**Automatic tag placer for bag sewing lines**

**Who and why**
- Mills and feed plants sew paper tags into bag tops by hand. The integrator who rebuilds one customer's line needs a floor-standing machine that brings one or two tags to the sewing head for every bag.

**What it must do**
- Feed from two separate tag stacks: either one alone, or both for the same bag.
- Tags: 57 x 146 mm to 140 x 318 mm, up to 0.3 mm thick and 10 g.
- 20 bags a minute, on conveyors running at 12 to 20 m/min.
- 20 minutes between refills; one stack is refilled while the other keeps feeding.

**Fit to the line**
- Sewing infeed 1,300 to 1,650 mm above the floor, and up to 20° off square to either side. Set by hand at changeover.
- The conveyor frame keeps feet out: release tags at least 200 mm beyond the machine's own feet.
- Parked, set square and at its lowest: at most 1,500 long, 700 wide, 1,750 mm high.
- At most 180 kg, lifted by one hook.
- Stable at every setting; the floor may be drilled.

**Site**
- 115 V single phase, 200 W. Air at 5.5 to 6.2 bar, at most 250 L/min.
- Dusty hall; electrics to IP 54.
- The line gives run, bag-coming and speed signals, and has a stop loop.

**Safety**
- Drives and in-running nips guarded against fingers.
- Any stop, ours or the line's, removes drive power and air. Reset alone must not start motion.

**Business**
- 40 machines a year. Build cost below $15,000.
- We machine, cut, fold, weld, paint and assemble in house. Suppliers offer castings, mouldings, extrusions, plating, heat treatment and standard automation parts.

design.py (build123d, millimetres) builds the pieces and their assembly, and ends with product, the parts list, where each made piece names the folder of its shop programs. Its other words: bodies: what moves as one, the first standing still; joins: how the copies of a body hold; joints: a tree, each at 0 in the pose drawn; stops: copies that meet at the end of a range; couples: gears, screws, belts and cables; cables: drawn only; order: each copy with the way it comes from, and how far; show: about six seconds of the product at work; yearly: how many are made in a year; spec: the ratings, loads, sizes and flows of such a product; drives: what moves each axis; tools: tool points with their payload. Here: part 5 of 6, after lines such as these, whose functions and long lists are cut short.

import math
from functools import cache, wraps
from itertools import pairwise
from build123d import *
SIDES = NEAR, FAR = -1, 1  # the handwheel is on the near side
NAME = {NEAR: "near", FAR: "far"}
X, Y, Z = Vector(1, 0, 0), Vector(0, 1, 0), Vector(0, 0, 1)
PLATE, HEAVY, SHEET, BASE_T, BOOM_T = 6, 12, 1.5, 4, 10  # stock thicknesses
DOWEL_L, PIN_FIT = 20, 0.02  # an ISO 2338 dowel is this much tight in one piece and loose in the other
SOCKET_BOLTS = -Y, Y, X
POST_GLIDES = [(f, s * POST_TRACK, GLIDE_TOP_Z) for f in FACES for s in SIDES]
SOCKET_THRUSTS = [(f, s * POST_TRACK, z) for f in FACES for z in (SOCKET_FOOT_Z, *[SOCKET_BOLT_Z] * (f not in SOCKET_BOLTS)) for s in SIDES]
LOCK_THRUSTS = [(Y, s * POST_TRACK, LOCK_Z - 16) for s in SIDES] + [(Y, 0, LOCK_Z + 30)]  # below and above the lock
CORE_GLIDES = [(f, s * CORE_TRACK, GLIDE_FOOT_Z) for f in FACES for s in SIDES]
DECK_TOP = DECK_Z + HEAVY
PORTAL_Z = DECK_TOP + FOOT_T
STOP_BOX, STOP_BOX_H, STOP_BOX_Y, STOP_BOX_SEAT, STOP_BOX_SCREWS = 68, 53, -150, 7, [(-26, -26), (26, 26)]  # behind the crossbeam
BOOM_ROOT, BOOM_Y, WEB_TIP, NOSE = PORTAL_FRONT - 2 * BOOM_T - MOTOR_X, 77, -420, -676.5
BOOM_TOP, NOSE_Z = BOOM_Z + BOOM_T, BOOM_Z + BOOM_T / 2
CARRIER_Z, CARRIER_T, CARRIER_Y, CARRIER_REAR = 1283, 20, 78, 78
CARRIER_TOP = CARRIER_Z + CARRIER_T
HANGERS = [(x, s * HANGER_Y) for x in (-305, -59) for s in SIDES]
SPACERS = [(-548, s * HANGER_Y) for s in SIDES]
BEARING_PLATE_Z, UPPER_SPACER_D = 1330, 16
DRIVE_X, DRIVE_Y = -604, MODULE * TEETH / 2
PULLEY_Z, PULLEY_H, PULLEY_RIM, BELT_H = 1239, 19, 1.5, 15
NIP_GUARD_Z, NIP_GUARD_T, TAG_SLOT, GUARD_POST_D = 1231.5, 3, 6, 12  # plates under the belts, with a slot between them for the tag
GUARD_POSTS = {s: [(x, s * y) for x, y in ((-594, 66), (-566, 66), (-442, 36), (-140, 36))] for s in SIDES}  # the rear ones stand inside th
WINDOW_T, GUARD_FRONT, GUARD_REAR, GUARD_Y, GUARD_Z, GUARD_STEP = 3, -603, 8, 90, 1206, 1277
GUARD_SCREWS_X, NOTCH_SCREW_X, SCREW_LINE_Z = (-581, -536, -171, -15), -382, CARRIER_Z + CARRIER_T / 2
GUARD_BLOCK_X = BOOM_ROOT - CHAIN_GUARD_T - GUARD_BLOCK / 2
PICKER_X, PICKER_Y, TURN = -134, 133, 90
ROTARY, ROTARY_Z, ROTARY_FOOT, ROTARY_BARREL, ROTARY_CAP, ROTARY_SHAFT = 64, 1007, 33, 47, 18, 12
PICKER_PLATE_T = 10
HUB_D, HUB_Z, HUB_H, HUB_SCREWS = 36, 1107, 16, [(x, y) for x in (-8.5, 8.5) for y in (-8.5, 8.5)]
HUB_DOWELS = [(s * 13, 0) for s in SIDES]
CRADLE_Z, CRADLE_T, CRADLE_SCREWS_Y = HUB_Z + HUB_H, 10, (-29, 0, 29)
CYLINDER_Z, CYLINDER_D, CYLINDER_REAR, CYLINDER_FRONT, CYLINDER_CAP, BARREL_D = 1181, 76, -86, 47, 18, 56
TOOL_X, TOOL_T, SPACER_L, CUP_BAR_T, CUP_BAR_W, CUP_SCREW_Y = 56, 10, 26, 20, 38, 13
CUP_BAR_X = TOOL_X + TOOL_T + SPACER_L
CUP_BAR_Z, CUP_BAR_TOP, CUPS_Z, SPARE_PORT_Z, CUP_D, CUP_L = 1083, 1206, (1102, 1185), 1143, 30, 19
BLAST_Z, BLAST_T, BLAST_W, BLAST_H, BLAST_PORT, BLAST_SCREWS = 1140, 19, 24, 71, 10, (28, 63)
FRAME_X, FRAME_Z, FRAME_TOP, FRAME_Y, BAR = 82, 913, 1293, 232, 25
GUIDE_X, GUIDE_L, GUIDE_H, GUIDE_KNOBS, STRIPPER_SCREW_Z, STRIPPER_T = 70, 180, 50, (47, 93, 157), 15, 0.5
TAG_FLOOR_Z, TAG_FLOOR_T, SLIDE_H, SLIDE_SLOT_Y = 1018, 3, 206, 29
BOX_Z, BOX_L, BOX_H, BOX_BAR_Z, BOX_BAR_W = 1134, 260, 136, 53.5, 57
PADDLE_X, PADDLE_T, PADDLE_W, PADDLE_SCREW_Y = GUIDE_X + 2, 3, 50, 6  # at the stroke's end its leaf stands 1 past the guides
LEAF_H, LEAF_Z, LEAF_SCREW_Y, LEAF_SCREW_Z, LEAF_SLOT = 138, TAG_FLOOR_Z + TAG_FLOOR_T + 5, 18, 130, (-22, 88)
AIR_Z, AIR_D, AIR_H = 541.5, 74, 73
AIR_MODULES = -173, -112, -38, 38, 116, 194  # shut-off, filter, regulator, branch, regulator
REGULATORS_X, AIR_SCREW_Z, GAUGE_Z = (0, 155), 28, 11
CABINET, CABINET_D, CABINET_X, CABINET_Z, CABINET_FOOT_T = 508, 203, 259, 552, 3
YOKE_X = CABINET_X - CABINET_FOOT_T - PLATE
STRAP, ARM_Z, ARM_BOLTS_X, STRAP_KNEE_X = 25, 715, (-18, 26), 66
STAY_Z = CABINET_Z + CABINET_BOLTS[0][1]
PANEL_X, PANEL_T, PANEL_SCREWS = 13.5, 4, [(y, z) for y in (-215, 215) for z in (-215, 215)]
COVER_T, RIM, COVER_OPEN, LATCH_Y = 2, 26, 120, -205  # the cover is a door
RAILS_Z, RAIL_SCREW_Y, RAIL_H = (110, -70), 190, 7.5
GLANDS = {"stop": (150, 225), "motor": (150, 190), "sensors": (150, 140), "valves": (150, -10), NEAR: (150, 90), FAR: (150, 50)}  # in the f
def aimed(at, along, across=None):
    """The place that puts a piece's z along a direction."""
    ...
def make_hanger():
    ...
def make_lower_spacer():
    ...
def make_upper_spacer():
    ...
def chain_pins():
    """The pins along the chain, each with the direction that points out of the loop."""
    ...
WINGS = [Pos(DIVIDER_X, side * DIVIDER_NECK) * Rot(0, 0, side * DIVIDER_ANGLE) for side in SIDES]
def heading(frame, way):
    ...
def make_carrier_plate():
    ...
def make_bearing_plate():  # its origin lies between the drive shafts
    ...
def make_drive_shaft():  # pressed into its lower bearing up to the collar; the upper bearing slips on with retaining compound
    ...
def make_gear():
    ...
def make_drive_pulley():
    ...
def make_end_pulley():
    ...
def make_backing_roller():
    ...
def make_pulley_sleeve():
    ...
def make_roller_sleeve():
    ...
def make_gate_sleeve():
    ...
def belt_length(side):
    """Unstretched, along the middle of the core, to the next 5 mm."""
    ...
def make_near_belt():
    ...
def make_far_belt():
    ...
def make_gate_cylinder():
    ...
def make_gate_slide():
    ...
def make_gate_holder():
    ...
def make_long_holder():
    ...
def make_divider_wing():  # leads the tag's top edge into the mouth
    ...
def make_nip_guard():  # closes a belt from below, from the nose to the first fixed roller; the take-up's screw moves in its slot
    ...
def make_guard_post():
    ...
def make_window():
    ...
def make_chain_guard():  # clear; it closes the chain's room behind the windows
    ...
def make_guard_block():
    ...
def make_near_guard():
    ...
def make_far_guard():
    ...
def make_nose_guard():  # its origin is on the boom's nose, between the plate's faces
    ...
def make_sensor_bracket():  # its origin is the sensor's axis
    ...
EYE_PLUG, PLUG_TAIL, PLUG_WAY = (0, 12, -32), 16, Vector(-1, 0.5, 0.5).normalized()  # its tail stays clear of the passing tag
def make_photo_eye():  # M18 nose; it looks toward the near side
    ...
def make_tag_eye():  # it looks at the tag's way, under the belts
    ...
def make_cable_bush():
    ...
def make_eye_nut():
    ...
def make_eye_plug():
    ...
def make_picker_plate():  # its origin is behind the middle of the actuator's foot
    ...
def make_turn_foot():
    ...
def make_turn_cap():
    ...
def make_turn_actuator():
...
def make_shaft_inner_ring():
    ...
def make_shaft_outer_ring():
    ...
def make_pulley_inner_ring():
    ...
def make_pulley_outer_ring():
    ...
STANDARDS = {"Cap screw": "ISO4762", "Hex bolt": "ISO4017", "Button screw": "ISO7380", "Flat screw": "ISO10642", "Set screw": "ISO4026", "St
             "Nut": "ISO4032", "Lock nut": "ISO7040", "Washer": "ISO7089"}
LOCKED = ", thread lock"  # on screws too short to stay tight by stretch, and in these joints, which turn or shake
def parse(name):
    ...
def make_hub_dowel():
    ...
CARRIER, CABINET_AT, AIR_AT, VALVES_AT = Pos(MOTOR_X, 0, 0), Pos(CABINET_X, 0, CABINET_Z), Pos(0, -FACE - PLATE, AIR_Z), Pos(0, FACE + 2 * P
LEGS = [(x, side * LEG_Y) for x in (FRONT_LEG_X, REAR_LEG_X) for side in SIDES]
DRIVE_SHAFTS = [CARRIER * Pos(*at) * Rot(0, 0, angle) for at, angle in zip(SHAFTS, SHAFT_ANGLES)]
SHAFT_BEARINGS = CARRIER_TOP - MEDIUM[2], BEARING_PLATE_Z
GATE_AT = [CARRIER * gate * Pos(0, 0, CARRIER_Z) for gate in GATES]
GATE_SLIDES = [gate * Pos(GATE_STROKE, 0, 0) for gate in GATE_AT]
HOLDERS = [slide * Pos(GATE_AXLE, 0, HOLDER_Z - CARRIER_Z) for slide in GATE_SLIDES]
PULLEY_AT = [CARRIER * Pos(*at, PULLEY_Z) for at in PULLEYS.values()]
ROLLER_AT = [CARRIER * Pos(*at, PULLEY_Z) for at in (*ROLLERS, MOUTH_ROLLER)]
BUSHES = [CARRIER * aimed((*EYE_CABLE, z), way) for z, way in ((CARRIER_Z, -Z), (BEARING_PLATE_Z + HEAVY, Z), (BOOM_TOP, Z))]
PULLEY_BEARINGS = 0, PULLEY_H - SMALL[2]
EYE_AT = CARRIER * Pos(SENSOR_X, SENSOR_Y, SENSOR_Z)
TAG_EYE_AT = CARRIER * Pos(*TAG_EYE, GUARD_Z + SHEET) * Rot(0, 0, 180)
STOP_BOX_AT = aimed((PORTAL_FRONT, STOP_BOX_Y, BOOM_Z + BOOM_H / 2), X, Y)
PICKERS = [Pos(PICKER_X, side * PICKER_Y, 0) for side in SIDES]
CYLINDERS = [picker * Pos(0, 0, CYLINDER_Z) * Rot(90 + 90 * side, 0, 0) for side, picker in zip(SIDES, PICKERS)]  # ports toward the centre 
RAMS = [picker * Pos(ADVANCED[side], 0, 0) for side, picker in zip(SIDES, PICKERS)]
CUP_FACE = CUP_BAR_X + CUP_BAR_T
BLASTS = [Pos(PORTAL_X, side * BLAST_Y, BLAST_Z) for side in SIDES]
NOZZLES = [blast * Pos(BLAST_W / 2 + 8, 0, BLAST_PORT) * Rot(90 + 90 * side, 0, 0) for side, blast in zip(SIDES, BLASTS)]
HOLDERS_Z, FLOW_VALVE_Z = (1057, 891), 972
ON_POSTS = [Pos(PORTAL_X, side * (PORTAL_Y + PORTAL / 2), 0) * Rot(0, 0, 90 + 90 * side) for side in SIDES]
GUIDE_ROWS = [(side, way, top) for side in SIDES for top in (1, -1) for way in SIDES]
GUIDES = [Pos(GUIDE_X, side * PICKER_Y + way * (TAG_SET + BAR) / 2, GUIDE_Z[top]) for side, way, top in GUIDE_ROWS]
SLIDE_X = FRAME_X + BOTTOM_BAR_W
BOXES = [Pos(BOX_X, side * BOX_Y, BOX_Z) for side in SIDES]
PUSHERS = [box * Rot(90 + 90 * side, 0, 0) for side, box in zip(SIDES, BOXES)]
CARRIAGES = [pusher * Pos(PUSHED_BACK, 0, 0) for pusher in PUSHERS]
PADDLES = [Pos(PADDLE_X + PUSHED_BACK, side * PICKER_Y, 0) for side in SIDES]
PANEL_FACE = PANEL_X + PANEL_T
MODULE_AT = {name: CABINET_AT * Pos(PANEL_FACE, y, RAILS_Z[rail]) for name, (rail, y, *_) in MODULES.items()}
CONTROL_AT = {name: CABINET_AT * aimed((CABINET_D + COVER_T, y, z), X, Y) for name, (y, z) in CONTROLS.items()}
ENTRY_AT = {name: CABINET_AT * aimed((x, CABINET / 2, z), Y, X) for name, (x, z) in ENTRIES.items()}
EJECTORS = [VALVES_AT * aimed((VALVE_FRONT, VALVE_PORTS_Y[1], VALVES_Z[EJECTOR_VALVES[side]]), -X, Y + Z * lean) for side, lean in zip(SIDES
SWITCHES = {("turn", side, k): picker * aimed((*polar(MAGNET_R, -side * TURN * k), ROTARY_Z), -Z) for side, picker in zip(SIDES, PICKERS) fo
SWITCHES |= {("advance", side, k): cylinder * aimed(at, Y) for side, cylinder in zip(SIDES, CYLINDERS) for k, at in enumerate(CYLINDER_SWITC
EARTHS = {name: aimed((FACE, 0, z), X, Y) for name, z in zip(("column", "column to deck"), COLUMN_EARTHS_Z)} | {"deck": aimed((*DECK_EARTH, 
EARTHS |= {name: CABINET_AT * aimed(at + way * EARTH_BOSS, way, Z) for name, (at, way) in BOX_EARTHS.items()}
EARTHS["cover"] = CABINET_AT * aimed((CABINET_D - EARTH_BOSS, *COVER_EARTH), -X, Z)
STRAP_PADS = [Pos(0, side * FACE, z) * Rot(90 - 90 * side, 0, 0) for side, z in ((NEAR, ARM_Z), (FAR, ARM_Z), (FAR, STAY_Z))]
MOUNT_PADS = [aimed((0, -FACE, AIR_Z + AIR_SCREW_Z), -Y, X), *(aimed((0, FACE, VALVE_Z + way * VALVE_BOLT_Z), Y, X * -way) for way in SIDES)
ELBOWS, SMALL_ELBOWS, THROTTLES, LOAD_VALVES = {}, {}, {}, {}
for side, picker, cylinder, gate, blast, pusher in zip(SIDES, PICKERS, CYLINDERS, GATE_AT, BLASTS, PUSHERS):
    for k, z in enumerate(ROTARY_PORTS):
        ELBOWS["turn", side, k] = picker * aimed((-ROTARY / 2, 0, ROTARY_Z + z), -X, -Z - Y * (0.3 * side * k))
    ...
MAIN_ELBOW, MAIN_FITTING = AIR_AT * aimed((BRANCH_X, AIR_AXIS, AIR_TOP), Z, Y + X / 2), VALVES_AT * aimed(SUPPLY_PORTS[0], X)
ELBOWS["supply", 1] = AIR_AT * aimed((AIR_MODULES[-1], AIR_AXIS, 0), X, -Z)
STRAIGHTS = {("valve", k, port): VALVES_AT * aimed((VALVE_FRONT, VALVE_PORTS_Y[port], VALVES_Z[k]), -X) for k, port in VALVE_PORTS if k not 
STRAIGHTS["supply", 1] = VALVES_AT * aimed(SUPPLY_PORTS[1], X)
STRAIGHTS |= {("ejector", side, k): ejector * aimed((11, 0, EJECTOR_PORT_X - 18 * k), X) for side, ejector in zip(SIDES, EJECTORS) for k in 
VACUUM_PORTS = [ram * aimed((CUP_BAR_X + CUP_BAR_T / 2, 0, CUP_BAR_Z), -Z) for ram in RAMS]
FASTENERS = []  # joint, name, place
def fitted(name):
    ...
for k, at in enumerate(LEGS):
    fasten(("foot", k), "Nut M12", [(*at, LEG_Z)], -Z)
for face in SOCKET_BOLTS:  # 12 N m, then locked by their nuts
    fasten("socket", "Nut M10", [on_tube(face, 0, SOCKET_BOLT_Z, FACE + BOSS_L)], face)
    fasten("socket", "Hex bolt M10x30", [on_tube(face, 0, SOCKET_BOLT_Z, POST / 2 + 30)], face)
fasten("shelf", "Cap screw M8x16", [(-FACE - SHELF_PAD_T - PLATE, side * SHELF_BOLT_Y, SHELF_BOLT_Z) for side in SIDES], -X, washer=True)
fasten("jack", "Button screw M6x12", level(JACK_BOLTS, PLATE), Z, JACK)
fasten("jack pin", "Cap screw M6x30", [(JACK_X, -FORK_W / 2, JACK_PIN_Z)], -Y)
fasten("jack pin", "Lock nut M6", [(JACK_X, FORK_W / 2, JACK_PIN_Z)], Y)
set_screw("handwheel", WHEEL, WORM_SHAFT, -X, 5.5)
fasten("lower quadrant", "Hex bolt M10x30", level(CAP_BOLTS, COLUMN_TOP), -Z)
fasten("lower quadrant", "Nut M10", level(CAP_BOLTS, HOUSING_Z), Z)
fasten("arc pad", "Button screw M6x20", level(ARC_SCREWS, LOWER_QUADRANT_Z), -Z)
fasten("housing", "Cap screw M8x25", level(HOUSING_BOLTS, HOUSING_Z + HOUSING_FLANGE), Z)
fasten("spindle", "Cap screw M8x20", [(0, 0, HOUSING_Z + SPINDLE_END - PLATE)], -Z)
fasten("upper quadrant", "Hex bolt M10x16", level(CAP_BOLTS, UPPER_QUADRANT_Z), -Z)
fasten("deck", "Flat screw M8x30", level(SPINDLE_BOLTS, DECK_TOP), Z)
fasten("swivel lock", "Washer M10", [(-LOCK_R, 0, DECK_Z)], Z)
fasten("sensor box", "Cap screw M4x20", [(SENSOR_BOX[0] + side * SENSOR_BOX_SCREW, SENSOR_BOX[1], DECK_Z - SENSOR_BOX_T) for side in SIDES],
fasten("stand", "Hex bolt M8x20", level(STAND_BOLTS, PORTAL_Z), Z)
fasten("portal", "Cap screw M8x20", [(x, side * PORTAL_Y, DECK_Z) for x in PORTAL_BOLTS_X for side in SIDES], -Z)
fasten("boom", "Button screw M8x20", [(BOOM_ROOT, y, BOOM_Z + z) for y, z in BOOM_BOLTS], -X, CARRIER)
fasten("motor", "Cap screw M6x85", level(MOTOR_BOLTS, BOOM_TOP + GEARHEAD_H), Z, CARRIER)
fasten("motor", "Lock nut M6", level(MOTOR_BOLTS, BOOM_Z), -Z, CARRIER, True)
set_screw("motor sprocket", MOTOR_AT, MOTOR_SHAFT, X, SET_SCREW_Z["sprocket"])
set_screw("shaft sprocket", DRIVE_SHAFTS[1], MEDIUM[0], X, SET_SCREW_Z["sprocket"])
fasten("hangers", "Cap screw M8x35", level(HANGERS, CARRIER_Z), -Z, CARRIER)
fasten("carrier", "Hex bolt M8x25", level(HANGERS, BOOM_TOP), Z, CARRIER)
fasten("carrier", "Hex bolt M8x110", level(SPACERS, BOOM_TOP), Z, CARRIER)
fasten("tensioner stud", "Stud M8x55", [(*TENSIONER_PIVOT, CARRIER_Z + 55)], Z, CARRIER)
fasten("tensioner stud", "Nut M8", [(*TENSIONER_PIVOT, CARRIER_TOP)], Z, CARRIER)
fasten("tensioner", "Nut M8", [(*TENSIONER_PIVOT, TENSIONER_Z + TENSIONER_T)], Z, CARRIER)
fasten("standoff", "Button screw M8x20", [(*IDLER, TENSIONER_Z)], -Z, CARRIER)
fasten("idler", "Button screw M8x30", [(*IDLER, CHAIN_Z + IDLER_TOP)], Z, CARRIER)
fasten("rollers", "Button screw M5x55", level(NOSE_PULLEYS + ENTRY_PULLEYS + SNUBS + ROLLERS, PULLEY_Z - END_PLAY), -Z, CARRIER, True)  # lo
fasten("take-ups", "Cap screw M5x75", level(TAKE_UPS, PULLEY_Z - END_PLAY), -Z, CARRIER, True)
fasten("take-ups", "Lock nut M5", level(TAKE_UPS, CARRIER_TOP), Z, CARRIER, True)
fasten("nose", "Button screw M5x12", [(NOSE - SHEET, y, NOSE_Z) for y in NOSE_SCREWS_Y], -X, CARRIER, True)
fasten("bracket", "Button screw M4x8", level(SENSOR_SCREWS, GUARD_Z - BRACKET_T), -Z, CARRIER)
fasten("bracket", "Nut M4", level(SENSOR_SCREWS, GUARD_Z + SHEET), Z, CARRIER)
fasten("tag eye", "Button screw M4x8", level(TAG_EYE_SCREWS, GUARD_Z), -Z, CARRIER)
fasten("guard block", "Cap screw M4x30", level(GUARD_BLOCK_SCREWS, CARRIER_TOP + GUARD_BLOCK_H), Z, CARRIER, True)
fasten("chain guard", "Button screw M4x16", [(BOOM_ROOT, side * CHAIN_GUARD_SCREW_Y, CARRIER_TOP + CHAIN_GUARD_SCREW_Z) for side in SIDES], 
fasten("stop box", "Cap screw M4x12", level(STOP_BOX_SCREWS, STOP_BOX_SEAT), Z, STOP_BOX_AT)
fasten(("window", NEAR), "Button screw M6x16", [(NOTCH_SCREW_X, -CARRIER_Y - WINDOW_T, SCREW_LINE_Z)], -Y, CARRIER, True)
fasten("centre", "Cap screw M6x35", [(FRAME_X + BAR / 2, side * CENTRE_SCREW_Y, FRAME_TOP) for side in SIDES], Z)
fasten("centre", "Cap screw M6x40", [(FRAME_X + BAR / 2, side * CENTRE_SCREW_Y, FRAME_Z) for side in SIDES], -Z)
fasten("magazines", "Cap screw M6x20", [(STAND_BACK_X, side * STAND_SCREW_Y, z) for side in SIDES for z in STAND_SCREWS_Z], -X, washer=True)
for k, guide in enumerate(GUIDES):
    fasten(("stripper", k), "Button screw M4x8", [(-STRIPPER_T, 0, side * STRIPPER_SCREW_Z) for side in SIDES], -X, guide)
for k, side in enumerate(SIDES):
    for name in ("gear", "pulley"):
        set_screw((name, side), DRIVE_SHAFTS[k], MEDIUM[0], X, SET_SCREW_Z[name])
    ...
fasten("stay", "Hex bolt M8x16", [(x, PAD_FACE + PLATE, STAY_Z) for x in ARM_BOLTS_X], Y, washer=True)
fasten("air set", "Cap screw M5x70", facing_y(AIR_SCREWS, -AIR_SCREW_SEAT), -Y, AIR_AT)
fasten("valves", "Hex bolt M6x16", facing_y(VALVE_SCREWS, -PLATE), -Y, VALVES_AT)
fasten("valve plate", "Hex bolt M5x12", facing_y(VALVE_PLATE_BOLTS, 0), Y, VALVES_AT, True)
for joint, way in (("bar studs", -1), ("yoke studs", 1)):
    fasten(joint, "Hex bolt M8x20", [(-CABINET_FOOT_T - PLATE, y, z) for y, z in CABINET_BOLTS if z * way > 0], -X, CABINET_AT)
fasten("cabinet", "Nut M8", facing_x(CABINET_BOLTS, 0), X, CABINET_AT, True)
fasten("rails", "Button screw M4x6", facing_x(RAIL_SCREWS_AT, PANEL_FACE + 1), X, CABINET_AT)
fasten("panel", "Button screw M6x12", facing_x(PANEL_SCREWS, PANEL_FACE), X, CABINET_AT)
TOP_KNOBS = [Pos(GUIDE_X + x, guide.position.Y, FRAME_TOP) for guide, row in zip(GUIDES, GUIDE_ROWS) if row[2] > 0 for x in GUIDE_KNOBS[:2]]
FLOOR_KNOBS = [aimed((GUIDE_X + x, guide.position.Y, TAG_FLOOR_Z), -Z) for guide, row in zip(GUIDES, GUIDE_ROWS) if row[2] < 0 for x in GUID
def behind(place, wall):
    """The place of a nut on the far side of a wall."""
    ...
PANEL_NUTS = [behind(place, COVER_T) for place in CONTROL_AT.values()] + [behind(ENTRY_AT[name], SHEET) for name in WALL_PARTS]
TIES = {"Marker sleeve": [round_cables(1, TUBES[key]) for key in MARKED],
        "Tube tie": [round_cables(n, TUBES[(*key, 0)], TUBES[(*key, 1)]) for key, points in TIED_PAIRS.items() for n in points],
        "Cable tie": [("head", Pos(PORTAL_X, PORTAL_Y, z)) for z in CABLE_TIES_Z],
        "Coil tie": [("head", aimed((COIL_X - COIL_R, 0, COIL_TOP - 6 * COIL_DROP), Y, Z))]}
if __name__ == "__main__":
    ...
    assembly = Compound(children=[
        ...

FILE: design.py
        CARRIER * Pos(0, 0, CARRIER_Z) * make_carrier_plate(),  # Carrier plate-1
        *[CARRIER * Pos(*at, CARRIER_TOP) * make_hanger() for at in HANGERS],  # Hanger
        *[CARRIER * Pos(*at, CARRIER_TOP) * make_lower_spacer() for at in SPACERS],  # Lower spacer
        *[CARRIER * Pos(*at, BEARING_PLATE_Z + HEAVY) * make_upper_spacer() for at in SPACERS],  # Upper spacer
        CARRIER * Pos(DRIVE_X, 0, BEARING_PLATE_Z) * make_bearing_plate(),  # Bearing plate-1
        *[shaft * Pos(0, 0, z) * make_shaft_outer_ring() for shaft in DRIVE_SHAFTS for z in SHAFT_BEARINGS],  # Shaft outer ring
        *[shaft * Pos(0, 0, z) * make_shaft_inner_ring() for shaft in DRIVE_SHAFTS for z in SHAFT_BEARINGS],  # Shaft inner ring
        *[shaft * Pos(0, 0, PULLEY_Z) * make_drive_shaft() for shaft in DRIVE_SHAFTS],  # Drive shaft
        *[shaft * Pos(0, 0, CARRIER_TOP) * make_gear() for shaft in DRIVE_SHAFTS],  # Gear
        *[shaft * Pos(0, 0, PULLEY_Z) * make_drive_pulley() for shaft in DRIVE_SHAFTS],  # Drive pulley
        *[place * make_end_pulley() for place in PULLEY_AT],  # End pulley
        *[place * Pos(0, 0, z) * make_pulley_outer_ring() for place in PULLEY_AT for z in PULLEY_BEARINGS],  # Pulley outer ring
        *[place * Pos(0, 0, z) * make_pulley_inner_ring() for place in PULLEY_AT for z in PULLEY_BEARINGS],  # Pulley inner ring
        *[place * make_backing_roller() for place in ROLLER_AT],  # Backing roller
        *[place * make_pulley_sleeve() for place in PULLEY_AT[:-2]],  # Pulley sleeve
        *[place * make_roller_sleeve() for place in ROLLER_AT[:-1]],  # Roller sleeve
        *[place * make_gate_sleeve() for place in PULLEY_AT[-2:] + ROLLER_AT[-1:]],  # Gate sleeve
        CARRIER * Pos(0, 0, PULLEY_Z + (PULLEY_H - BELT_H) / 2) * make_near_belt(),  # Near belt-1
        CARRIER * Pos(0, 0, PULLEY_Z + (PULLEY_H - BELT_H) / 2) * make_far_belt(),  # Far belt-1
        *[gate * make_gate_cylinder() for gate in GATE_AT],  # Gate cylinder
        *[gate * make_gate_slide() for gate in GATE_SLIDES],  # Gate slide
        HOLDERS[0] * make_long_holder(),  # Long holder-1
        HOLDERS[1] * make_gate_holder(),  # Gate holder-1
        *[CARRIER * Pos(*at, NIP_GUARD_Z + NIP_GUARD_T) * make_guard_post() for s in SIDES for at in GUARD_POSTS[s]],  # Guard post
        *[CARRIER * Pos(0, 0, NIP_GUARD_Z + NIP_GUARD_T / 2) * Rot(90 - 90 * s, 0, 0) * make_nip_guard() for s in SIDES],  # Nip guard
        *[CARRIER * wing * Pos(0, s * SHEET / 2, SCREW_LINE_Z) * make_divider_wing() for s, wing in zip(SIDES, WINGS)],  # Divider wing
        *[CARRIER * Pos(0, s * (CARRIER_Y + WINDOW_T / 2), SCREW_LINE_Z) * make_window() for s in SIDES],  # Window
        CARRIER * Pos(0, 0, CARRIER_TOP) * make_chain_guard(),  # Chain guard-1
        CARRIER * Pos(GUARD_BLOCK_X, 0, CARRIER_TOP) * make_guard_block(),  # Guard block-1
        CARRIER * Pos(0, 0, SCREW_LINE_Z) * make_near_guard(),  # Near guard-1
        CARRIER * Pos(0, 0, SCREW_LINE_Z) * make_far_guard(),  # Far guard-1
        CARRIER * Pos(NOSE, 0, NOSE_Z) * make_nose_guard(),  # Nose guard-1
        EYE_AT * make_sensor_bracket(),  # Sensor bracket-1
        EYE_AT * make_photo_eye(),  # Photo eye-1
        TAG_EYE_AT * make_tag_eye(),  # Tag eye-1
        EYE_AT * aimed((0, 0, 0), -Y) * make_eye_nut(),  # Eye nut-1
        EYE_AT * Pos(EYE_PLUG) * make_eye_plug(),  # Eye plug-1
        *[place * make_cable_bush() for place in BUSHES],  # Cable bush
        *[picker * Pos((ROTARY + PICKER_PLATE_T) / 2, 0, ROTARY_Z) * Rot(0, 0, 90 - 90 * s) * make_picker_plate() for s, picker in zip(SIDES, PICKERS)],  # Picker plate
        *[picker * Pos(0, 0, ROTARY_Z) * make_turn_actuator() for picker in PICKERS],  # Turn actuator
        *[picker * Pos(0, 0, ROTARY_Z) * make_turn_foot() for picker in PICKERS],  # Turn foot
        *[picker * Pos(0, 0, ROTARY_Z) * make_turn_cap() for picker in PICKERS],  # Turn cap
        *[picker * Pos(0, 0, ROTARY_Z) * make_turn_shaft() for picker in PICKERS],  # Turn shaft
        *[place * make_position_switch() for place in SWITCHES.values()],  # Position switch
        *[picker * Pos(0, 0, HUB_Z) * make_picker_hub() for picker in PICKERS],  # Picker hub
        *[picker * Pos(*at, CRADLE_Z - DOWEL_L / 2) * make_hub_dowel() for picker in PICKERS for at in HUB_DOWELS],  # Hub dowel

        *[picker * Pos(0, 0, CRADLE_Z) * make_cradle_base() for picker in PICKERS],  # Cradle base
        *[picker * Pos(x, 0, CRADLE_Z) * make_cradle_end() for picker in PICKERS for x in (CYLINDER_REAR - PLATE, CYLINDER_FRONT)],  # Cradle end
        *[cylinder * make_advance_cylinder() for cylinder in CYLINDERS],  # Advance cylinder
        *[ram * Pos(0, 0, CYLINDER_Z) * make_advance_piston() for ram in RAMS],  # Advance piston
        *[ram * Pos(0, y, CYLINDER_Z) * make_guide_rod() for ram in RAMS for y, _ in GUIDE_RODS],  # Guide rod
        *[ram * Pos(TOOL_X, 0, CYLINDER_Z) * make_tool_plate() for ram in RAMS],  # Tool plate
        *[ram * Pos(TOOL_X + TOOL_T, 0, CYLINDER_Z) * make_cup_spacer() for ram in RAMS],  # Cup spacer
        *[ram * Pos(CUP_BAR_X + CUP_BAR_T / 2, 0, CUP_BAR_Z) * make_cup_bar() for ram in RAMS],  # Cup bar
        *[ram * aimed((CUP_FACE, 0, z), X) * make_suction_cup() for ram in RAMS for z in CUPS_Z],  # Suction cup
        *[place * make_vacuum_fitting() for place in VACUUM_PORTS],  # Vacuum fitting
        *[blast * make_blast_block() for blast in BLASTS],  # Blast block
        *[blast * aimed((BLAST_W / 2, 0, BLAST_PORT), X) * make_nozzle_gland() for blast in BLASTS],  # Nozzle gland
        *[place * make_blast_nozzle() for place in NOZZLES],  # Blast nozzle
        *[place * Pos(0, 0, z) * make_tube_holder() for place in ON_POSTS for z in HOLDERS_Z],  # Tube holder
        ON_POSTS[0] * Pos(0, 0, FLOW_VALVE_Z) * make_flow_valve(),  # Flow valve-1
        Pos(0, 0, DECK_TOP) * make_stand_foot(),  # Stand foot-1
        Pos(0, 0, PORTAL_Z) * make_stand_web(),  # Stand web-1
        Pos(STAND_BACK_X, 0, PORTAL_Z) * make_stand_back(),  # Stand back-1
        Pos(FRAME_X, 0, FRAME_Z + BAR) * make_magazine_centre(),  # Magazine centre-1
        Pos(FRAME_X, 0, TOP_BAR_Z) * make_top_bar(),  # Top bar-1
        Pos(FRAME_X, 0, FRAME_Z) * make_bottom_bar(),  # Bottom bar-1
        *[Pos(FRAME_X, s * (FRAME_Y + BAR / 2), FRAME_Z) * make_magazine_upright() for s in SIDES],  # Magazine upright
        *[guide * Rot(90 - 90 * top, 0, 0) * make_tag_guide() for guide, (_, _, top) in zip(GUIDES, GUIDE_ROWS)],  # Tag guide
        *[guide * Pos(-STRIPPER_T / 2, 0, 0) * Rot(90 + 90 * way, 0, 0) * make_stripper() for guide, (_, way, _) in zip(GUIDES, GUIDE_ROWS)],  # Stripper
        *[Pos(GUIDE_X, s * PICKER_Y, TAG_FLOOR_Z) * make_tag_floor() for s in SIDES],  # Tag floor
        *[Pos(SLIDE_X, s * PICKER_Y, TAG_FLOOR_Z) * make_floor_slide() for s in SIDES],  # Floor slide
        *[Pos(SLIDE_X + PLATE, s * PICKER_Y, TAG_FLOOR_Z) * make_floor_gusset() for s in SIDES],  # Floor gusset
        *[place * make_long_knob() for place in TOP_KNOBS],  # Long knob
        *[place * make_short_knob() for place in FLOOR_KNOBS],  # Short knob
        *[box * Pos(0, s * PLATE / 2, 0) * make_pusher_plate() for s, box in zip(SIDES, BOXES)],  # Pusher plate
        *[pusher * Pos(0, 0, way * BOX_BAR_Z) * make_pusher_bar() for pusher in PUSHERS for way in SIDES],  # Pusher bar
        *[pusher * make_pusher_cylinder() for pusher in PUSHERS],  # Pusher cylinder
        *[place * make_pusher_carriage() for place in CARRIAGES],  # Pusher carriage
        *[place * make_pusher_arm() for place in CARRIAGES],  # Pusher arm
        *[place * Pos(0, 0, BOX_Z) * make_paddle() for place in PADDLES],  # Paddle
        *[place * Pos(-PADDLE_T, 0, LEAF_Z) * make_paddle_leaf() for place in PADDLES],  # Paddle leaf
        *[pusher * Pos(BOX_L, 0, 0) * make_pusher_cover() for pusher in PUSHERS],  # Pusher cover
        AIR_AT * make_air_set(),  # Air set-1
        AIR_AT * Pos(FILTER_X, AIR_AXIS, AIR_TOP) * make_filter_cap(),  # Filter cap-1
        AIR_AT * Pos(FILTER_X, -AIR_D, GAUGE_Z) * make_filter_plate(),  # Filter plate-1
        *[AIR_AT * Pos(x, -AIR_D, GAUGE_Z) * make_gauge_plate() for x in REGULATORS_X],  # Gauge plate
        *[AIR_AT * Pos(x, AIR_AXIS, AIR_TOP) * make_regulator_knob() for x in REGULATORS_X],  # Regulator knob
        *[AIR_AT * aimed((x, -AIR_D, GAUGE_Z), -Y, X) * make_gauge_case() for x in REGULATORS_X],  # Gauge case
        *[AIR_AT * aimed((x, 5 - AIR_D - GAUGE_L, GAUGE_Z), -Y, X) * make_gauge_dial() for x in REGULATORS_X],  # Gauge dial
        AIR_AT * Pos(FILTER_X, AIR_AXIS, -AIR_TOP - FILTER_NECK) * make_filter_bowl(),  # Filter bowl-1
        AIR_AT * Pos(SHUT_OFF_X, AIR_AXIS, AIR_TOP) * make_shut_off_slide(),  # Shut-off slide-1
        AIR_AT * aimed((AIR_MODULES[0], AIR_AXIS, 0), -X) * make_inlet_bush(),  # Inlet bush-1
        AIR_AT * aimed((AIR_MODULES[0] - 22, AIR_AXIS, 0), -X) * make_quick_plug(),  # Quick plug-1
        VALVES_AT * Pos(0, -PLATE / 2, 0) * make_valve_plate(),  # Valve plate-1
        VALVES_AT * make_valve_stack(),  # Valve stack-1
        *[VALVES_AT * Pos(at) * make_valve_coil() for at in VALVE_COILS],  # Valve coil
        *[place * make_ejector() for place in EJECTORS],  # Ejector
        *[place * Pos(0, 0, EJECTOR_L) * make_silencer() for place in EJECTORS],  # Silencer
        *[place * make_elbow() for place in ELBOWS.values()],  # Elbow
        *[place * make_small_elbow() for place in SMALL_ELBOWS.values()],  # Small elbow
        *[place * make_pusher_throttle() for place in THROTTLES.values()],  # Pusher throttle
        *[place * make_load_valve() for place in LOAD_VALVES.values()],  # Load valve
        *[place * make_straight_fitting() for place in STRAIGHTS.values()],  # Straight fitting
        MAIN_ELBOW * make_main_elbow(),  # Main elbow-1
        MAIN_FITTING * make_main_fitting(),  # Main fitting-1
        *[Pos(0, s * PAD_FACE, ARM_Z) * Rot(90 - 90 * s, 0, 0) * make_cabinet_arm() for s in SIDES],  # Cabinet arm
        Pos(YOKE_X, 0, ARM_Z) * make_cabinet_yoke(),  # Cabinet yoke-1
        Pos(0, PAD_FACE, STAY_Z) * make_cabinet_stay(),  # Cabinet stay-1
        Pos(YOKE_X, 0, STAY_Z) * make_cabinet_bar(),  # Cabinet bar-1
        CABINET_AT * make_enclosure(),  # Enclosure-1
        CABINET_AT * Pos(CABINET_D, 0, 0) * make_enclosure_cover(),  # Enclosure cover-1
        CABINET_AT * Pos(CABINET_D, LATCH_Y, 0) * make_cover_latch(),  # Cover latch-1
        CABINET_AT * Pos(PANEL_X, 0, 0) * make_back_panel(),  # Back panel-1
        *[CABINET_AT * Pos(PANEL_FACE, 0, z) * make_rail() for z in RAILS_Z],  # Rail
        MODULE_AT["Power supply"] * make_power_supply(),  # Power supply-1
        MODULE_AT["Safety relay"] * make_safety_relay(),  # Safety relay-1
        MODULE_AT["Controller"] * make_controller(),  # Controller-1
        MODULE_AT["Breaker"] * make_breaker(),  # Breaker-1
        MODULE_AT["Contactor"] * make_contactor(),  # Contactor-1
        MODULE_AT["Inverter"] * make_inverter(),  # Inverter-1
        MODULE_AT["Terminals"] * make_terminals(),  # Terminals-1
        MODULE_AT["Earth terminals"] * make_earth_terminals(),  # Earth terminals-1
        *[place * make_earth_stud() for place in EARTHS.values()],  # Earth stud
        CONTROL_AT["stop"] * make_stop_button(),  # Stop button-1
        STOP_BOX_AT * Pos(0, 0, STOP_BOX_H) * make_stop_button(),  # Stop button-2
        CONTROL_AT["reset"] * make_reset_button(),  # Reset button-1
        CONTROL_AT["keypad"] * make_keypad(),  # Keypad-1
        CONTROL_AT["start"] * make_start_button(),  # Start button-1
        CONTROL_AT["lamp"] * make_alarm_lamp(),  # Alarm lamp-1
        *[CONTROL_AT[s] * make_vacuum_switch() for s in SIDES],  # Vacuum switch
        ENTRY_AT["mains"] * make_mains_inlet(),  # Mains inlet-1
        ENTRY_AT["switch"] * make_main_switch(),  # Main switch-1
        ENTRY_AT["line"] * make_line_socket(),  # Line socket-1
        *[place * make_panel_nut() for place in PANEL_NUTS],  # Panel nut
        *[ENTRY_AT[name] * make_cable_gland() for name in GLANDS],  # Cable gland
        *[behind(ENTRY_AT[name], SHEET) * make_gland_nut() for name in GLANDS],  # Gland nut
        *[place * make_marker_sleeve() for _, place in TIES["Marker sleeve"]],  # Marker sleeve
        *[place * make_tube_tie() for _, place in TIES["Tube tie"]],  # Tube tie
        *[place * make_cable_tie() for _, place in TIES["Cable tie"]],  # Cable tie
        *[place * make_coil_tie() for _, place in TIES["Coil tie"]],  # Coil tie
        *fitted("Button screw M4x6, thread lock"),  # Button screw M4x6, thread lock
        *fitted("Button screw M4x8, thread lock"),  # Button screw M4x8, thread lock
        *fitted("Button screw M4x16, thread lock"),  # Button screw M4x16, thread lock
        *fitted("Button screw M4x16"),  # Button screw M4x16
        *fitted("Button screw M5x12, thread lock"),  # Button screw M5x12, thread lock
        *fitted("Button screw M5x16, thread lock"),  # Button screw M5x16, thread lock
        *fitted("Button screw M5x30"),  # Button screw M5x30
        *fitted("Button screw M5x35, thread lock"),  # Button screw M5x35, thread lock
        *fitted("Button screw M5x55, thread lock"),  # Button screw M5x55, thread lock
        *fitted("Button screw M5x60, thread lock"),  # Button screw M5x60, thread lock
        *fitted("Button screw M6x12, thread lock"),  # Button screw M6x12, thread lock
        *fitted("Button screw M6x16"),  # Button screw M6x16
        *fitted("Button screw M6x20"),  # Button screw M6x20
        *fitted("Button screw M8x20, thread lock"),  # Button screw M8x20, thread lock
        *fitted("Button screw M8x20"),  # Button screw M8x20
        *fitted("Button screw M8x30, thread lock"),  # Button screw M8x30, thread lock
        *fitted("Button screw M8x40"),  # Button screw M8x40
        *fitted("Cap screw M3x12"),  # Cap screw M3x12
        *fitted("Cap screw M4x12"),  # Cap screw M4x12
        *fitted("Cap screw M4x16, thread lock"),  # Cap screw M4x16, thread lock
        *fitted("Cap screw M4x20"),  # Cap screw M4x20
        *fitted("Cap screw M4x30"),  # Cap screw M4x30
        *fitted("Cap screw M5x12, thread lock"),  # Cap screw M5x12, thread lock
        *fitted("Cap screw M5x16, thread lock"),  # Cap screw M5x16, thread lock
        *fitted("Cap screw M5x20, thread lock"),  # Cap screw M5x20, thread lock
        *fitted("Cap screw M5x20"),  # Cap screw M5x20
        *fitted("Cap screw M5x30"),  # Cap screw M5x30
        *fitted("Cap screw M5x35"),  # Cap screw M5x35
        *fitted("Cap screw M5x55, thread lock"),  # Cap screw M5x55, thread lock
        *fitted("Cap screw M5x70"),  # Cap screw M5x70
        *fitted("Cap screw M5x75"),  # Cap screw M5x75
        *fitted("Cap screw M6x20"),  # Cap screw M6x20
        *fitted("Cap screw M6x30"),  # Cap screw M6x30
        *fitted("Cap screw M6x35"),  # Cap screw M6x35
        *fitted("Cap screw M6x40"),  # Cap screw M6x40
        *fitted("Cap screw M6x85"),  # Cap screw M6x85
        *fitted("Cap screw M8x16, thread lock"),  # Cap screw M8x16, thread lock
        *fitted("Cap screw M8x20, thread lock"),  # Cap screw M8x20, thread lock
        *fitted("Cap screw M8x25"),  # Cap screw M8x25
        *fitted("Cap screw M8x35"),  # Cap screw M8x35
        *fitted("Flat screw M3x12"),  # Flat screw M3x12
        *fitted("Flat screw M8x30"),  # Flat screw M8x30
        *fitted("Hex bolt M5x12, thread lock"),  # Hex bolt M5x12, thread lock
        *fitted("Hex bolt M6x16"),  # Hex bolt M6x16
        *fitted("Hex bolt M8x16, thread lock"),  # Hex bolt M8x16, thread lock
        *fitted("Hex bolt M8x20, thread lock"),  # Hex bolt M8x20, thread lock
        *fitted("Hex bolt M8x20"),  # Hex bolt M8x20
        *fitted("Hex bolt M8x25"),  # Hex bolt M8x25
        *fitted("Hex bolt M8x110"),  # Hex bolt M8x110
        *fitted("Hex bolt M10x16, thread lock"),  # Hex bolt M10x16, thread lock
        *fitted("Hex bolt M10x30"),  # Hex bolt M10x30
        *fitted("Lock nut M5"),  # Lock nut M5
        *fitted("Lock nut M6"),  # Lock nut M6
        *fitted("Nut M4"),  # Nut M4
        *fitted("Nut M8"),  # Nut M8
        *fitted("Nut M10"),  # Nut M10
        *fitted("Nut M12"),  # Nut M12
        *fitted("Set screw M5x6, thread lock"),  # Set screw M5x6, thread lock
        *fitted("Set screw M5x12, thread lock"),  # Set screw M5x12, thread lock
        *fitted("Stud M8x55"),  # Stud M8x55
        *fitted("Washer M4"),  # Washer M4
        *fitted("Washer M5"),  # Washer M5
        *fitted("Washer M6"),  # Washer M6
        *fitted("Washer M8"),  # Washer M8
        *fitted("Washer M10"),  # Washer M10
    ])


# Materials, finishes and bought parts
STEEL, ALUMINIUM, WELDABLE, TURNING, BRASS = "mild steel S235", "aluminium 6061-T6", "aluminium 5052-H32", "free-cutting steel 11SMnPb30", "brass C360"
GREY, BEIGE, YELLOW = "#dcdcd7 paint", "#c3c1b4 paint", "#f9ec0a paint"
BASE = ["Base floor", "Side plate", "Base top", "Leg wall", "Knee cheek", "Cross wall", "Rear wall", "Front leg", "Rear leg", "Socket", "Side gusset", "Rear gusset", "Jack lug", "Screw boss"]
MADE = {
    (STEEL, GREY): BASE + ["Inner post", "Outer column", "Guide tube", "Guide foot", "Strap pad", "Mount pad", "Column cap", "Shelf pad", "Jack shelf", "Lower quadrant", "Lock sleeve", "Upper quadrant", "Portal foot", "Portal post", "Post cap",
                           "Portal brace", "Picker tab", "Crossbeam", "Eye plate", "Eye gusset", "Boom flange", "Boom plate", "Boom web", "Lower spacer", "Upper spacer",
                           "Cabinet arm", "Cabinet yoke", "Cabinet stay", "Cabinet bar"],
    (WELDABLE, GREY): ["Stand foot", "Stand web", "Stand back"],
    (WELDABLE, BEIGE): ["Tag floor", "Floor slide", "Floor gusset", "Pusher cover"],
    (STEEL, "blackened steel"): ["Swivel housing", "Spindle washer", "Tensioner arm"],
    ("steel C45", "blackened steel"): ["Swivel spindle", "Gear"],
    ("steel C45", "steel"): ["Drive shaft"],
    (TURNING, "zinc steel"): ["Hanger", "Tensioner standoff", "Pulley sleeve", "Roller sleeve", "Gate sleeve"],
    ("steel DC01", YELLOW): ["Near guard", "Far guard", "Nose guard"],
    (WELDABLE, "aluminium"): ["Back panel", "Nip guard"],
    ("stainless steel 304", "stainless steel"): ["Divider wing", "Sensor bracket", "Paddle leaf"],
    ("stainless spring steel 301", "stainless steel"): ["Stripper"],
    (ALUMINIUM, GREY): ["Deck", "Valve plate", "Bearing plate", "Picker plate", "Cradle base", "Cradle end"],
    (ALUMINIUM, BEIGE): ["Magazine centre", "Top bar", "Bottom bar", "Magazine upright", "Tag guide", "Pusher plate", "Pusher bar", "Pusher arm", "Paddle"],
    (ALUMINIUM, "aluminium"): ["Carrier plate", "Drive pulley", "End pulley", "Gate holder", "Long holder", "Guard block", "Guard post", "Picker hub", "Cup bar", "Blast block"],
    ("acetal (POM)", "#f0eee4 plastic"): ["Glide screw", "Arc pad", "Backing roller"],
    (ALUMINIUM, "black paint"): ["Cup spacer"],
    ("PC", "clear"): ["Window", "Chain guard"],
    ("copper", "copper"): ["Blast nozzle"],
    (BRASS, "brass"): ["Thrust screw"],
}
BLACK, WHITE, PALE = "black plastic", "#efece2 plastic", "#cfcdb4 paint"
BOUGHT = {  # what is ordered: its parts, each with finish, material and grams
    "levelling foot M12x100, pad 80": {"Foot pad": (BLACK, "PA6-GF30", 70), "Foot stud": ("zinc steel", "steel", 100)},
    "worm gearbox jack 5 kN, 5:1, self-locking lead screw Tr16x4, 457 travel, with guard tube and stop collars": {
        "Jack housing": ("#222222 paint", "aluminium", 380), "Jack tube": ("zinc steel", "steel", 600), "Jack wheel": ("bronze", "bronze", 150),
        "Jack worm": ("steel", "steel", 95), "Jack screw": ("steel", "steel", 870)},
    "three-spoke handwheel 102 with handle, bore 10": {"Handwheel": ("aluminium", "aluminium", 190)},
    "adjustable clamping lever M10x20": {"Clamp lever": ("black paint", "zinc", 95)},
    "eye bolt DIN 580 M12": {"Eye bolt": ("zinc steel", "steel", 170)},
    "three-phase induction motor for inverter, 230 V 60 W, with gearhead 15:1, 90 mm frame, 113 rpm at 60 Hz, 4.4 N m, thermal protector": {
        "Gearmotor": ("#c6c8c4 paint", "aluminium", 3700), "Terminal box": (BLACK, "PA6-GF30", 120), "Motor shaft": ("steel", "steel", 230)},
    "sprocket ANSI 35, 15 teeth, bore 15": {"Motor sprocket": ("blackened steel", "steel", 85)},
    "sprocket ANSI 35, 15 teeth, bore 12": {"Shaft sprocket": ("blackened steel", "steel", 95)},
    "idler sprocket ANSI 35, 15 teeth, with sealed ball bearing, bore 8": {"Idler sprocket": ("blackened steel", "steel", 90), "Idler ring": ("steel", "steel", 25)},
    f"roller chain ANSI 35, {len(chain_pins()[0])} links, with connecting and offset link": {"Chain": ("blackened steel", "steel", 450)},
    f"endless polyurethane flat belt 15 x 2 x {belt_length(NEAR)} with 1.5 foam cover, near": {"Near belt": ("#1d4a50 rubber", "TPU", 70)},  # fitted, about 33 N
    f"endless polyurethane flat belt 15 x 2 x {belt_length(FAR)} with 1.5 foam cover, far": {"Far belt": ("#1d4a50 rubber", "TPU", 70)},
    "guided air cylinder, bore 12, stroke 20, spring return, 6 bar": {"Gate cylinder": ("aluminium", "aluminium", 170), "Gate slide": ("steel", "steel", 110)},
    "vane rotary air actuator 90 deg, 6.5 N m at 5.5 bar, keyed shaft, ports G1/8, with stop screws and magnet": {
        "Turn actuator": ("aluminium", "aluminium", 190), "Turn foot": ("black paint", "aluminium", 360), "Turn cap": ("black paint", "aluminium", 190), "Turn shaft": ("steel", "steel", 130)},
    "guided air cylinder, bore 20, rod 10, stroke 76, two guide rods, magnet, ports G1/8, 6 bar": {
        "Advance cylinder": ("aluminium", "aluminium", 660), "Advance piston": ("chrome", "steel", 100), "Guide rod": ("chrome", "steel", 50), "Tool plate": ("black paint", "aluminium", 75)},
    "guided rodless air cylinder, bore 16, stroke 160, 6 bar": {"Pusher cylinder": ("aluminium", "aluminium", 560), "Pusher carriage": ("black paint", "aluminium", 240)},
    "magnetic position switch 24 V PNP, M5 barrel": {"Position switch": (BLACK, "PA6", 4)},
    "bellows suction cup 30, M5 stem": {"Suction cup": ("#1560c0 rubber", "TPU", 9)},
    "push-in elbow G1/8, tube 6, with throttle": {"Elbow": (WHITE, "brass", 14)},
    "push-in elbow M5, tube 6, with throttle": {"Small elbow": (WHITE, "brass", 8)},
    "needle throttle M5, meter-in, with lock nut": {"Pusher throttle": ("nickel", "brass", 15)},
    "toggle air valve 3/2, detented, M5 outlet, tube 6": {"Load valve": ("nickel", "brass", 30)},
    "push-in fitting G1/8, tube 6": {"Straight fitting": ("nickel", "brass", 9)},
    "push-in fitting M10x1, tube 6": {"Vacuum fitting": ("brass", "brass", 12)},
    "push-in elbow G1/4, tube 8": {"Main elbow": ("brass", "brass", 24)},
    "push-in fitting G1/4, tube 8": {"Main fitting": ("nickel", "brass", 17)},
    "blind rivet nut M5, flush head": {"Rivet nut": ("zinc steel", "steel", 2)},
    "slit rubber cable bush, hole 12": {"Cable bush": ("black rubber", "TPU", 1)},
    "slit rubber cable bush, hole 16": {"Deck bush": ("black rubber", "TPU", 1)},
    "compression fitting M10x1, tube 6": {"Nozzle gland": ("brass", "brass", 20)},
    "self-adhesive tube clip 26 x 26": {"Tube holder": (WHITE, "PA6", 3)},
    "in-line flow control valve, tube 6, self-adhesive mount": {"Flow valve": (WHITE, "PBT-GF30", 14)},
    "star knob 34, stud M6x32": {"Long knob": (BLACK, "PA6-GF30", 22)},
    "star knob 34, stud M6x16": {"Short knob": (BLACK, "PA6-GF30", 19)},
    "modular air set 1/2 NPT: shut-off valve, filter, two regulators with gauges, branch block": {
        "Air set": (PALE, "aluminium", 2300), "Filter cap": (BLACK, "ABS", 15), "Regulator knob": (BLACK, "acetal (POM)", 70), "Gauge case": ("chrome", "steel", 80),
        "Gauge dial": ("white paint", "aluminium", 8), "Filter bowl": ("#181818 paint", "aluminium", 230), "Shut-off slide": ("#f9e00a plastic", "acetal (POM)", 14),
        "Filter plate": (BLACK, "ABS", 4), "Gauge plate": (BLACK, "ABS", 4)},
    "reducing bush 1/2 to 3/8 NPT": {"Inlet bush": ("brass", "brass", 75)},
    "quick plug ISO 6150 B, 3/8 NPT": {"Quick plug": ("zinc steel", "steel", 40)},
    "valve manifold, 9 solenoid valves 24 V 1.8 W (four 5/3 with two coils and open centre, five 3/2 with twin outlets), ports G1/8, two pressure zones, one sandwich regulator, soft-start and dump valve, multipole cable": {
        "Valve stack": (PALE, "aluminium", 2500), "Valve coil": (BLACK, "PA6-GF30", 70)},
    "vacuum ejector G1/8 with filter and silencer, 45 L/min": {"Ejector": ("#16458c paint", "aluminium", 45), "Silencer": (BLACK, "PP", 8)},
    "photo eye 24 V PNP, M18 nose": {"Photo eye": ("#8f8f88 plastic", "ABS", 30)},
    "miniature photo eye 24 V PNP, diffuse, 50 mm range": {"Tag eye": (BLACK, "PBT-GF30", 12)},
    "sensor nut M18x1": {"Eye nut": ("nickel", "brass", 6)},
    "angled sensor plug M8": {"Eye plug": ("#ff7a10 plastic", "TPU", 8)},
    "sensor junction box 24 V, ten M8 sockets": {"Sensor box": (BLACK, "PBT-GF30", 95)},
    "steel enclosure NEMA 12, 508 x 508 x 203, hinged cover with gasket and quarter-turn latch": {
        "Enclosure": ("#b4b8ae paint", "steel", 8900), "Enclosure cover": ("#b4b8ae paint", "steel", 3900), "Cover latch": ("zinc steel", "steel", 35)},
    "DIN rail EN 60715 35 x 7.5, 400 long": {"Rail": ("zinc steel", "steel", 140)},
    "power supply 115 V to 24 V 2.5 A, rail clip": {"Power supply": ("#3a5a8c plastic", "PC V0", 330)},
    "safety relay 24 V, two channels, monitored reset, rail clip": {"Safety relay": ("#e8c814 plastic", "PC V0", 260)},
    "programmable controller 24 V, 20 inputs, 20 outputs 0.5 A, analogue input and output, rail clip": {"Controller": ("#55595c plastic", "PC V0", 480)},
    "circuit breaker, two poles, 115 V 6 A, rail clip": {"Breaker": (WHITE, "PA6 V0", 230)},
    "main switch, two poles, 115 V 16 A, lockable handle, panel mount": {"Main switch": ("#c81e14 plastic", "PA6 V0", 90)},
    "contactor 9 A, coil 24 V with diode, rail clip": {"Contactor": ("#77797a plastic", "PA6 V0", 330)},
    "inverter 0.1 kW, 115 V single phase in, 230 V three phase out, rail clip": {"Inverter": ("#3c4044 plastic", "PC V0", 700)},
    "terminal blocks 2.5 mm2, twelve ways in two bridged groups of six, rail clip": {"Terminals": ("#8c8f90 plastic", "PA6 V0", 130)},
    "earth terminal blocks 2.5 mm2, six ways, bonded to the rail by their clip": {"Earth terminals": ("#7fb23c plastic", "PA6 V0", 75)},
    "emergency stop button 22 mm, latching, two break contacts": {"Stop button": ("#c81e14 plastic", "PA6 V0", 60)},
    "wall box for one emergency stop button, IP 65, with cable gland": {"Stop box": ("#f0d414 plastic", "PC V0", 110)},
    "push button 22 mm, reset": {"Reset button": ("#1e5ac8 plastic", "PA6 V0", 35)},
    "twin push button 22 mm, start with one make contact, stop with two break contacts": {"Start button": ("#1e9a3c plastic", "PA6 V0", 50)},
    "touch keypad 3.5 inch, 24 V, for a 22 mm hole": {"Keypad": ("#3c4044 plastic", "PC V0", 250)},
    "signal socket 24 V, ten poles, panel mount": {"Line socket": (BLACK, "PA6 V0", 30)},
    "signal lamp 22 mm, 24 V LED": {"Alarm lamp": ("#f08c14 plastic", "PC V0", 25)},
    "vacuum switch 24 V with display, panel mount": {"Vacuum switch": (BLACK, "PBT-GF30", 45)},
    "mains inlet 115 V 10 A, three poles, panel mount": {"Mains inlet": (BLACK, "PA6 V0", 35)},
    "earth stud M4 with serrated washers and ring lug": {"Earth stud": ("brass", "brass", 5)},
    "panel nut M22x1.5": {"Panel nut": (BLACK, "PA6", 3)},
    "cable gland M16x1.5": {"Cable gland": (BLACK, "PA6", 7)},
    "gland nut M16x1.5": {"Gland nut": (BLACK, "PA6", 2)},
    "marker sleeve for tube 6": {"Marker sleeve": (WHITE, "PVC", 0.3)},
    "cable tie 2.5 x 100, round two tubes": {"Tube tie": (WHITE, "PA6", 0.3)},
    "cable tie 2.5 x 200, round a post": {"Cable tie": (WHITE, "PA6", 0.3)},
    "cable tie 2.5 x 100, round a coil": {"Coil tie": (WHITE, "PA6", 0.3)},
}
BEARINGS = {"Swivel": "BEARING 6205", "Shaft": "BEARING 6001", "Pulley": "BEARING 688"}
DOWELS = {"Boom": 8, "Deck": 6, "Hub": 4}


def folder(name):
    return name.lower().replace(" ", "_").replace("-", "_")


def threads(name):
    return globals()["make_" + folder(name)].notes["threads"]

def pieces():
    out = {name: {"folder": folder(name), "material": material, "finish": finish, "threads": threads(name)} for (material, finish), names in MADE.items() for name in names}
    for bought, parts in BOUGHT.items():
        out |= {name: {"bought": bought, "finish": finish, "material": material, "grams": grams, "threads": threads(name)} for name, (finish, material, grams) in parts.items()}
    out |= {f"{where} {ring} ring": {"bought": bought} for where, bought in BEARINGS.items() for ring in ("inner", "outer")}
    out |= {f"{where} dowel": {"bought": f"ISO2338 {d}x{DOWEL_L}", "finish": "steel"} for where, d in DOWELS.items()}
    for _, name, _ in FASTENERS:
        kind = parse(name)[0]
        out[name] = {"bought": name.removesuffix(LOCKED).replace(kind, STANDARDS[kind]), "finish": "blackened steel" if kind in ("Cap screw", "Set screw") else "zinc steel"}
    return out


# Order of assembly. Each step also says which body its copies belong to.
BODIES = {"base": []}
JOINS = []


def copies(name, *numbers):
    return [f"{name}-{k}" for k in numbers]


def pair(name):
    return copies(name, 1, 2)


def put(body, names, way=Z, travel=60, **more):
    names = [names] if isinstance(names, str) else names
    for name, owner in zip(names, [body] * len(names) if isinstance(body, str) else body):
        BODIES.setdefault(owner, []).append(name)
    return [{"put": names, "from": tuple(Vector(way).normalized()), "travel": travel, **more}]


def group(name, steps, way=Z, travel=60, **more):
    return [{"group": name, "steps": steps}, {"put": ["@" + name], "from": tuple(Vector(way).normalized()), "travel": travel, **more}]


def screws(body, *joints):
    steps, count = {}, {}
    for joint, name, place in FASTENERS:
        count[name] = count.get(name, 0) + 1
        if joint in joints:
            steps.setdefault((name, tuple(round(v, 4) for v in heading(place, Z))), []).append(f"{name}-{count[name]}")
    return [step for (name, way), names in steps.items() for step in put(body, names, way, parse(name)[2] + 20)]


def joined(kind, name, *others):
    JOINS.extend([name, other, kind] for other in others)
    return name


def weld(body, name, to, way=Z, travel=60):  # MIG fillet welds
    return put(body, joined("weld", name, *to), way, travel)


def fit(body, kind, table, *keys):
    return [step for key in keys for step in put(body, f"{kind}-{list(table).index(key) + 1}", heading(table[key], Z), 15)]


def bearing(where, k, fixed, turning, way):
    return put([fixed, turning], [f"{where} outer ring-{k}", f"{where} inner ring-{k}"], way, 30)


def dowels(body, where, host, way, *numbers):
    return put(body, [joined("press", name, host) for name in copies(where + " dowel", *numbers)], way, 25)


def glides(body, kind, first, table):
    return [step for k, (face, _, _) in enumerate(table, first) for step in put(body, f"{kind} screw-{k}", face, 15)]


def base_steps():
    steps = put("base", "Base floor-1") + weld("base", "Socket-1", ["Base floor-1"]) + weld("base", "Rear wall-1", ["Base floor-1"], X) + weld("base", "Cross wall-1", ["Base floor-1"], -X)
    steps += weld("base", "Rear gusset-1", ["Base floor-1", "Socket-1", "Rear wall-1"], Z, 130)
    for k, face in enumerate(SOCKET_BOLTS, 1):
        steps += weld("base", f"Screw boss-{k}", ["Socket-1"], face)
    for k, side in enumerate(SIDES, 1):
        steps += weld("base", f"Side gusset-{k}", ["Base floor-1", "Socket-1"], side * Y, 160)
        steps += weld("base", f"Side plate-{k}", ["Base floor-1", "Cross wall-1", f"Side gusset-{k}"], side * Y)
        steps += weld("base", f"Rear leg-{k}", [f"Side plate-{k}", "Rear wall-1"], side * Y)
        steps += weld("base", f"Front leg-{k}", [f"Side plate-{k}"], -X)
        steps += weld("base", f"Knee cheek-{k}", ["Cross wall-1"], -X, 200)
    steps += weld("base", "Base top-1", [*pair("Side plate"), *pair("Front leg"), *pair("Knee cheek"), "Cross wall-1", "Socket-1"], Z, 50)
    steps[-1]["path"] = [(0, 0, 40), (-200, 0, 120)]
    for k in (1, 2):
        steps += weld("base", f"Leg wall-{k}", ["Base top-1"], -Z, 160)
    steps += weld("base", "Jack lug-1", ["Base top-1", "Socket-1"], Z, 110)
    for k in range(len(LEGS)):
        steps += screws("base", ("foot", k)) + put("base", [f"Foot stud-{k + 1}", f"Foot pad-{k + 1}"], -Z)
    steps += group("post", put("base", "Inner post-1") + glides("base", "Glide", 1, POST_GLIDES) + glides("base", "Thrust", 1, SOCKET_THRUSTS), Z, 170)
    return steps + screws("base", "socket")


def column_steps():
    steps = put("column", "Column cap-1") + weld("column", "Guide tube-1", ["Column cap-1"], -Z) + weld("column", "Guide foot-1", ["Guide tube-1"], -Z)
    steps += weld("column", "Outer column-1", ["Column cap-1"], -Z, 700)
    steps += weld("column", "Shelf pad-1", ["Outer column-1"], -X) + weld("column", "Screw boss-4", ["Outer column-1"], -Y)
    for k, (strap, mount) in enumerate(zip(STRAP_PADS, MOUNT_PADS), 1):  # tapped beforehand, and stitched on away from their threads
        steps += weld("column", f"Strap pad-{k}", ["Outer column-1"], heading(strap, Y), 20) + weld("column", f"Mount pad-{k}", ["Outer column-1"], heading(mount, Z), 20)
    steps += glides("column", "Glide", len(POST_GLIDES) + 1, CORE_GLIDES)
    steps += put("column", "Jack shelf-1", -X) + screws("column", "shelf") + fit("column", "Earth stud", EARTHS, "column", "column to deck")
    jack = put(["column", "column", "jack wheel", "handwheel", "base"], ["Jack housing-1", "Jack tube-1", "Jack wheel-1", "Jack worm-1", "Jack screw-1"])
    jack += put("handwheel", "Handwheel-1", -Y) + screws("handwheel", "handwheel")
    steps += group("jack", jack, -Z, 560) + screws("column", "jack")
    steps = group("column", steps, Z, 700) + glides("column", "Thrust", len(SOCKET_THRUSTS) + 1, LOCK_THRUSTS) + screws("base", "jack pin") + put("lift lock", "Clamp lever-1", -Y, 30)
    quadrant = put("column", "Lower quadrant-1") + weld("column", "Lock sleeve-1", ["Lower quadrant-1"]) + put("column", "Arc pad-1") + screws("column", "arc pad")
    steps += group("quadrant", quadrant) + screws("column", "lower quadrant")
    swivel = put("column", "Swivel housing-1") + bearing("Swivel", 1, "column", "head", -Z) + bearing("Swivel", 2, "column", "head", Z)
    swivel += put("head", "Swivel spindle-1", Z, 100) + put("head", "Spindle washer-1", -Z) + screws("head", "spindle")
    joined("press", "Swivel housing-1", *pair("Swivel outer ring"))
    joined("glue", "Swivel spindle-1", *pair("Swivel inner ring"))
    steps += group("swivel", swivel, Z, 130) + screws("column", "housing")
    deck = put("head", "Deck-1") + put("head", "Upper quadrant-1", -Z) + screws("head", "upper quadrant") + put("head", "Sensor box-1", -Z) + screws("head", "sensor box")
    deck += fit("head", "Earth stud", EARTHS, "deck") + put("head", joined("press", "Deck bush-1", "Deck-1"), Z, 20) + dowels("head", "Deck", "Deck-1", Z, 1, 2, 3, 4)
    return steps + group("deck", deck) + screws("head", "deck") + screws("swivel lock", "swivel lock") + put("swivel lock", "Clamp lever-2", Z, 30)


def guide_steps(side, top):
    steps = []
    for k, row in enumerate(GUIDE_ROWS):
        if row[0] == side and row[2] == top:
            guide = put("head", f"Tag guide-{k + 1}") + put("head", f"Stripper-{k + 1}", -X) + screws("head", ("stripper", k))
            first = 2 * (k // 4 * 2 + k % 2)
            steps += group(f"guide {k + 1}", guide, -X, 220) + put("head", copies("Long knob" if top > 0 else "Short knob", first + 1, first + 2), Z * top, 45)
    return steps


def magazine_steps():
    stand = put("head", "Stand foot-1") + weld("head", "Stand back-1", ["Stand foot-1"]) + weld("head", "Stand web-1", ["Stand foot-1", "Stand back-1"], -X, 130)
    frame = put("head", "Magazine centre-1") + put("head", "Top bar-1") + put("head", "Bottom bar-1", -Z) + screws("head", "centre")
    for k, side in enumerate(SIDES, 1):
        pusher = NAME[side] + " pusher"
        frame += put("head", f"Magazine upright-{k}", side * Y) + screws("head", ("upright", side)) + guide_steps(side, 1)
        floor = put("head", f"Tag floor-{k}") + weld("head", f"Floor slide-{k}", [f"Tag floor-{k}"], -Z) + weld("head", f"Floor gusset-{k}", [f"Tag floor-{k}", f"Floor slide-{k}"], X, 160)
        frame += group(NAME[side] + " floor", floor + guide_steps(side, -1), X, 220) + screws("head", ("slide", side))
        box = put("head", f"Pusher plate-{k}") + put(["head", pusher], [f"Pusher cylinder-{k}", f"Pusher carriage-{k}"], -side * Y) + screws("head", ("pusher", side))
        box += fit("head", "Pusher throttle", THROTTLES, ("pusher", side)) + fit("head", "Load valve", LOAD_VALVES, ("pusher", side))
        box += put(pusher, f"Pusher arm-{k}", -side * Z) + screws(pusher, ("arm", side))
        box += put(pusher, f"Paddle-{k}", -X) + screws(pusher, ("paddle", side)) + put(pusher, f"Paddle leaf-{k}", -X) + screws(pusher, ("leaf", side))
        box += put("head", copies("Pusher bar", 2 * k - 1, 2 * k), X, 280) + screws("head", ("box bars", side)) + put("head", f"Pusher cover-{k}", X) + screws("head", ("box cover", side))
        frame += group(NAME[side] + " box", box, X, 320) + screws("head", ("box", side))
    return group("stand", stand) + screws("head", "stand") + group("magazines", frame, X, 100) + screws("head", "magazines")


def portal_steps():
    steps = put("head", "Crossbeam-1") + weld("head", "Eye plate-1", ["Crossbeam-1"], X)
    for k, side in enumerate(SIDES, 1):
        post = f"Portal post-{k}"
        steps += weld("head", f"Eye gusset-{k}", ["Crossbeam-1", "Eye plate-1"], X, 90) + weld("head", post, ["Crossbeam-1"], X) + weld("head", f"Post cap-{k}", [post])
        steps += weld("head", f"Portal foot-{k}", [post], -Z) + weld("head", f"Portal brace-{k}", [post, f"Portal foot-{k}"], side * Y) + weld("head", f"Picker tab-{k}", [post], -X)
    steps += dowels("head", "Boom", "Crossbeam-1", -X, 1, 2) + put("head", "Stop box-1", X) + screws("head", "stop box") + put("head", "Stop button-2", X)
    steps = group("portal", steps + put("head", "Eye bolt-1"), -X, 320, path=[(0, 0, 40), (-320, 0, 0)]) + screws("head", "portal")
    for k, side in enumerate(SIDES, 1):
        steps += put("head", [joined("crimp", name, f"Portal post-{k}") for name in copies("Rivet nut", 2 * k - 1, 2 * k)], side * Y, 20)
        jet = put("head", f"Blast block-{k}") + put("head", f"Nozzle gland-{k}", X, 20)
        jet += put("head", joined("crimp", f"Blast nozzle-{k}", f"Nozzle gland-{k}"), X, 30)  # the gland's nut closes an olive on the tube
        steps += group(NAME[side] + " jet", jet + fit("head", "Small elbow", SMALL_ELBOWS, ("blast", side)), side * Y, 120) + screws("head", ("blast", side))
        steps += put("head", [joined("glue", name, f"Portal post-{k}") for name in copies("Tube holder", 2 * k - 1, 2 * k)], side * Y, 30)
    return steps + put("head", joined("glue", "Flow valve-1", "Portal post-1"), -Y, 30)
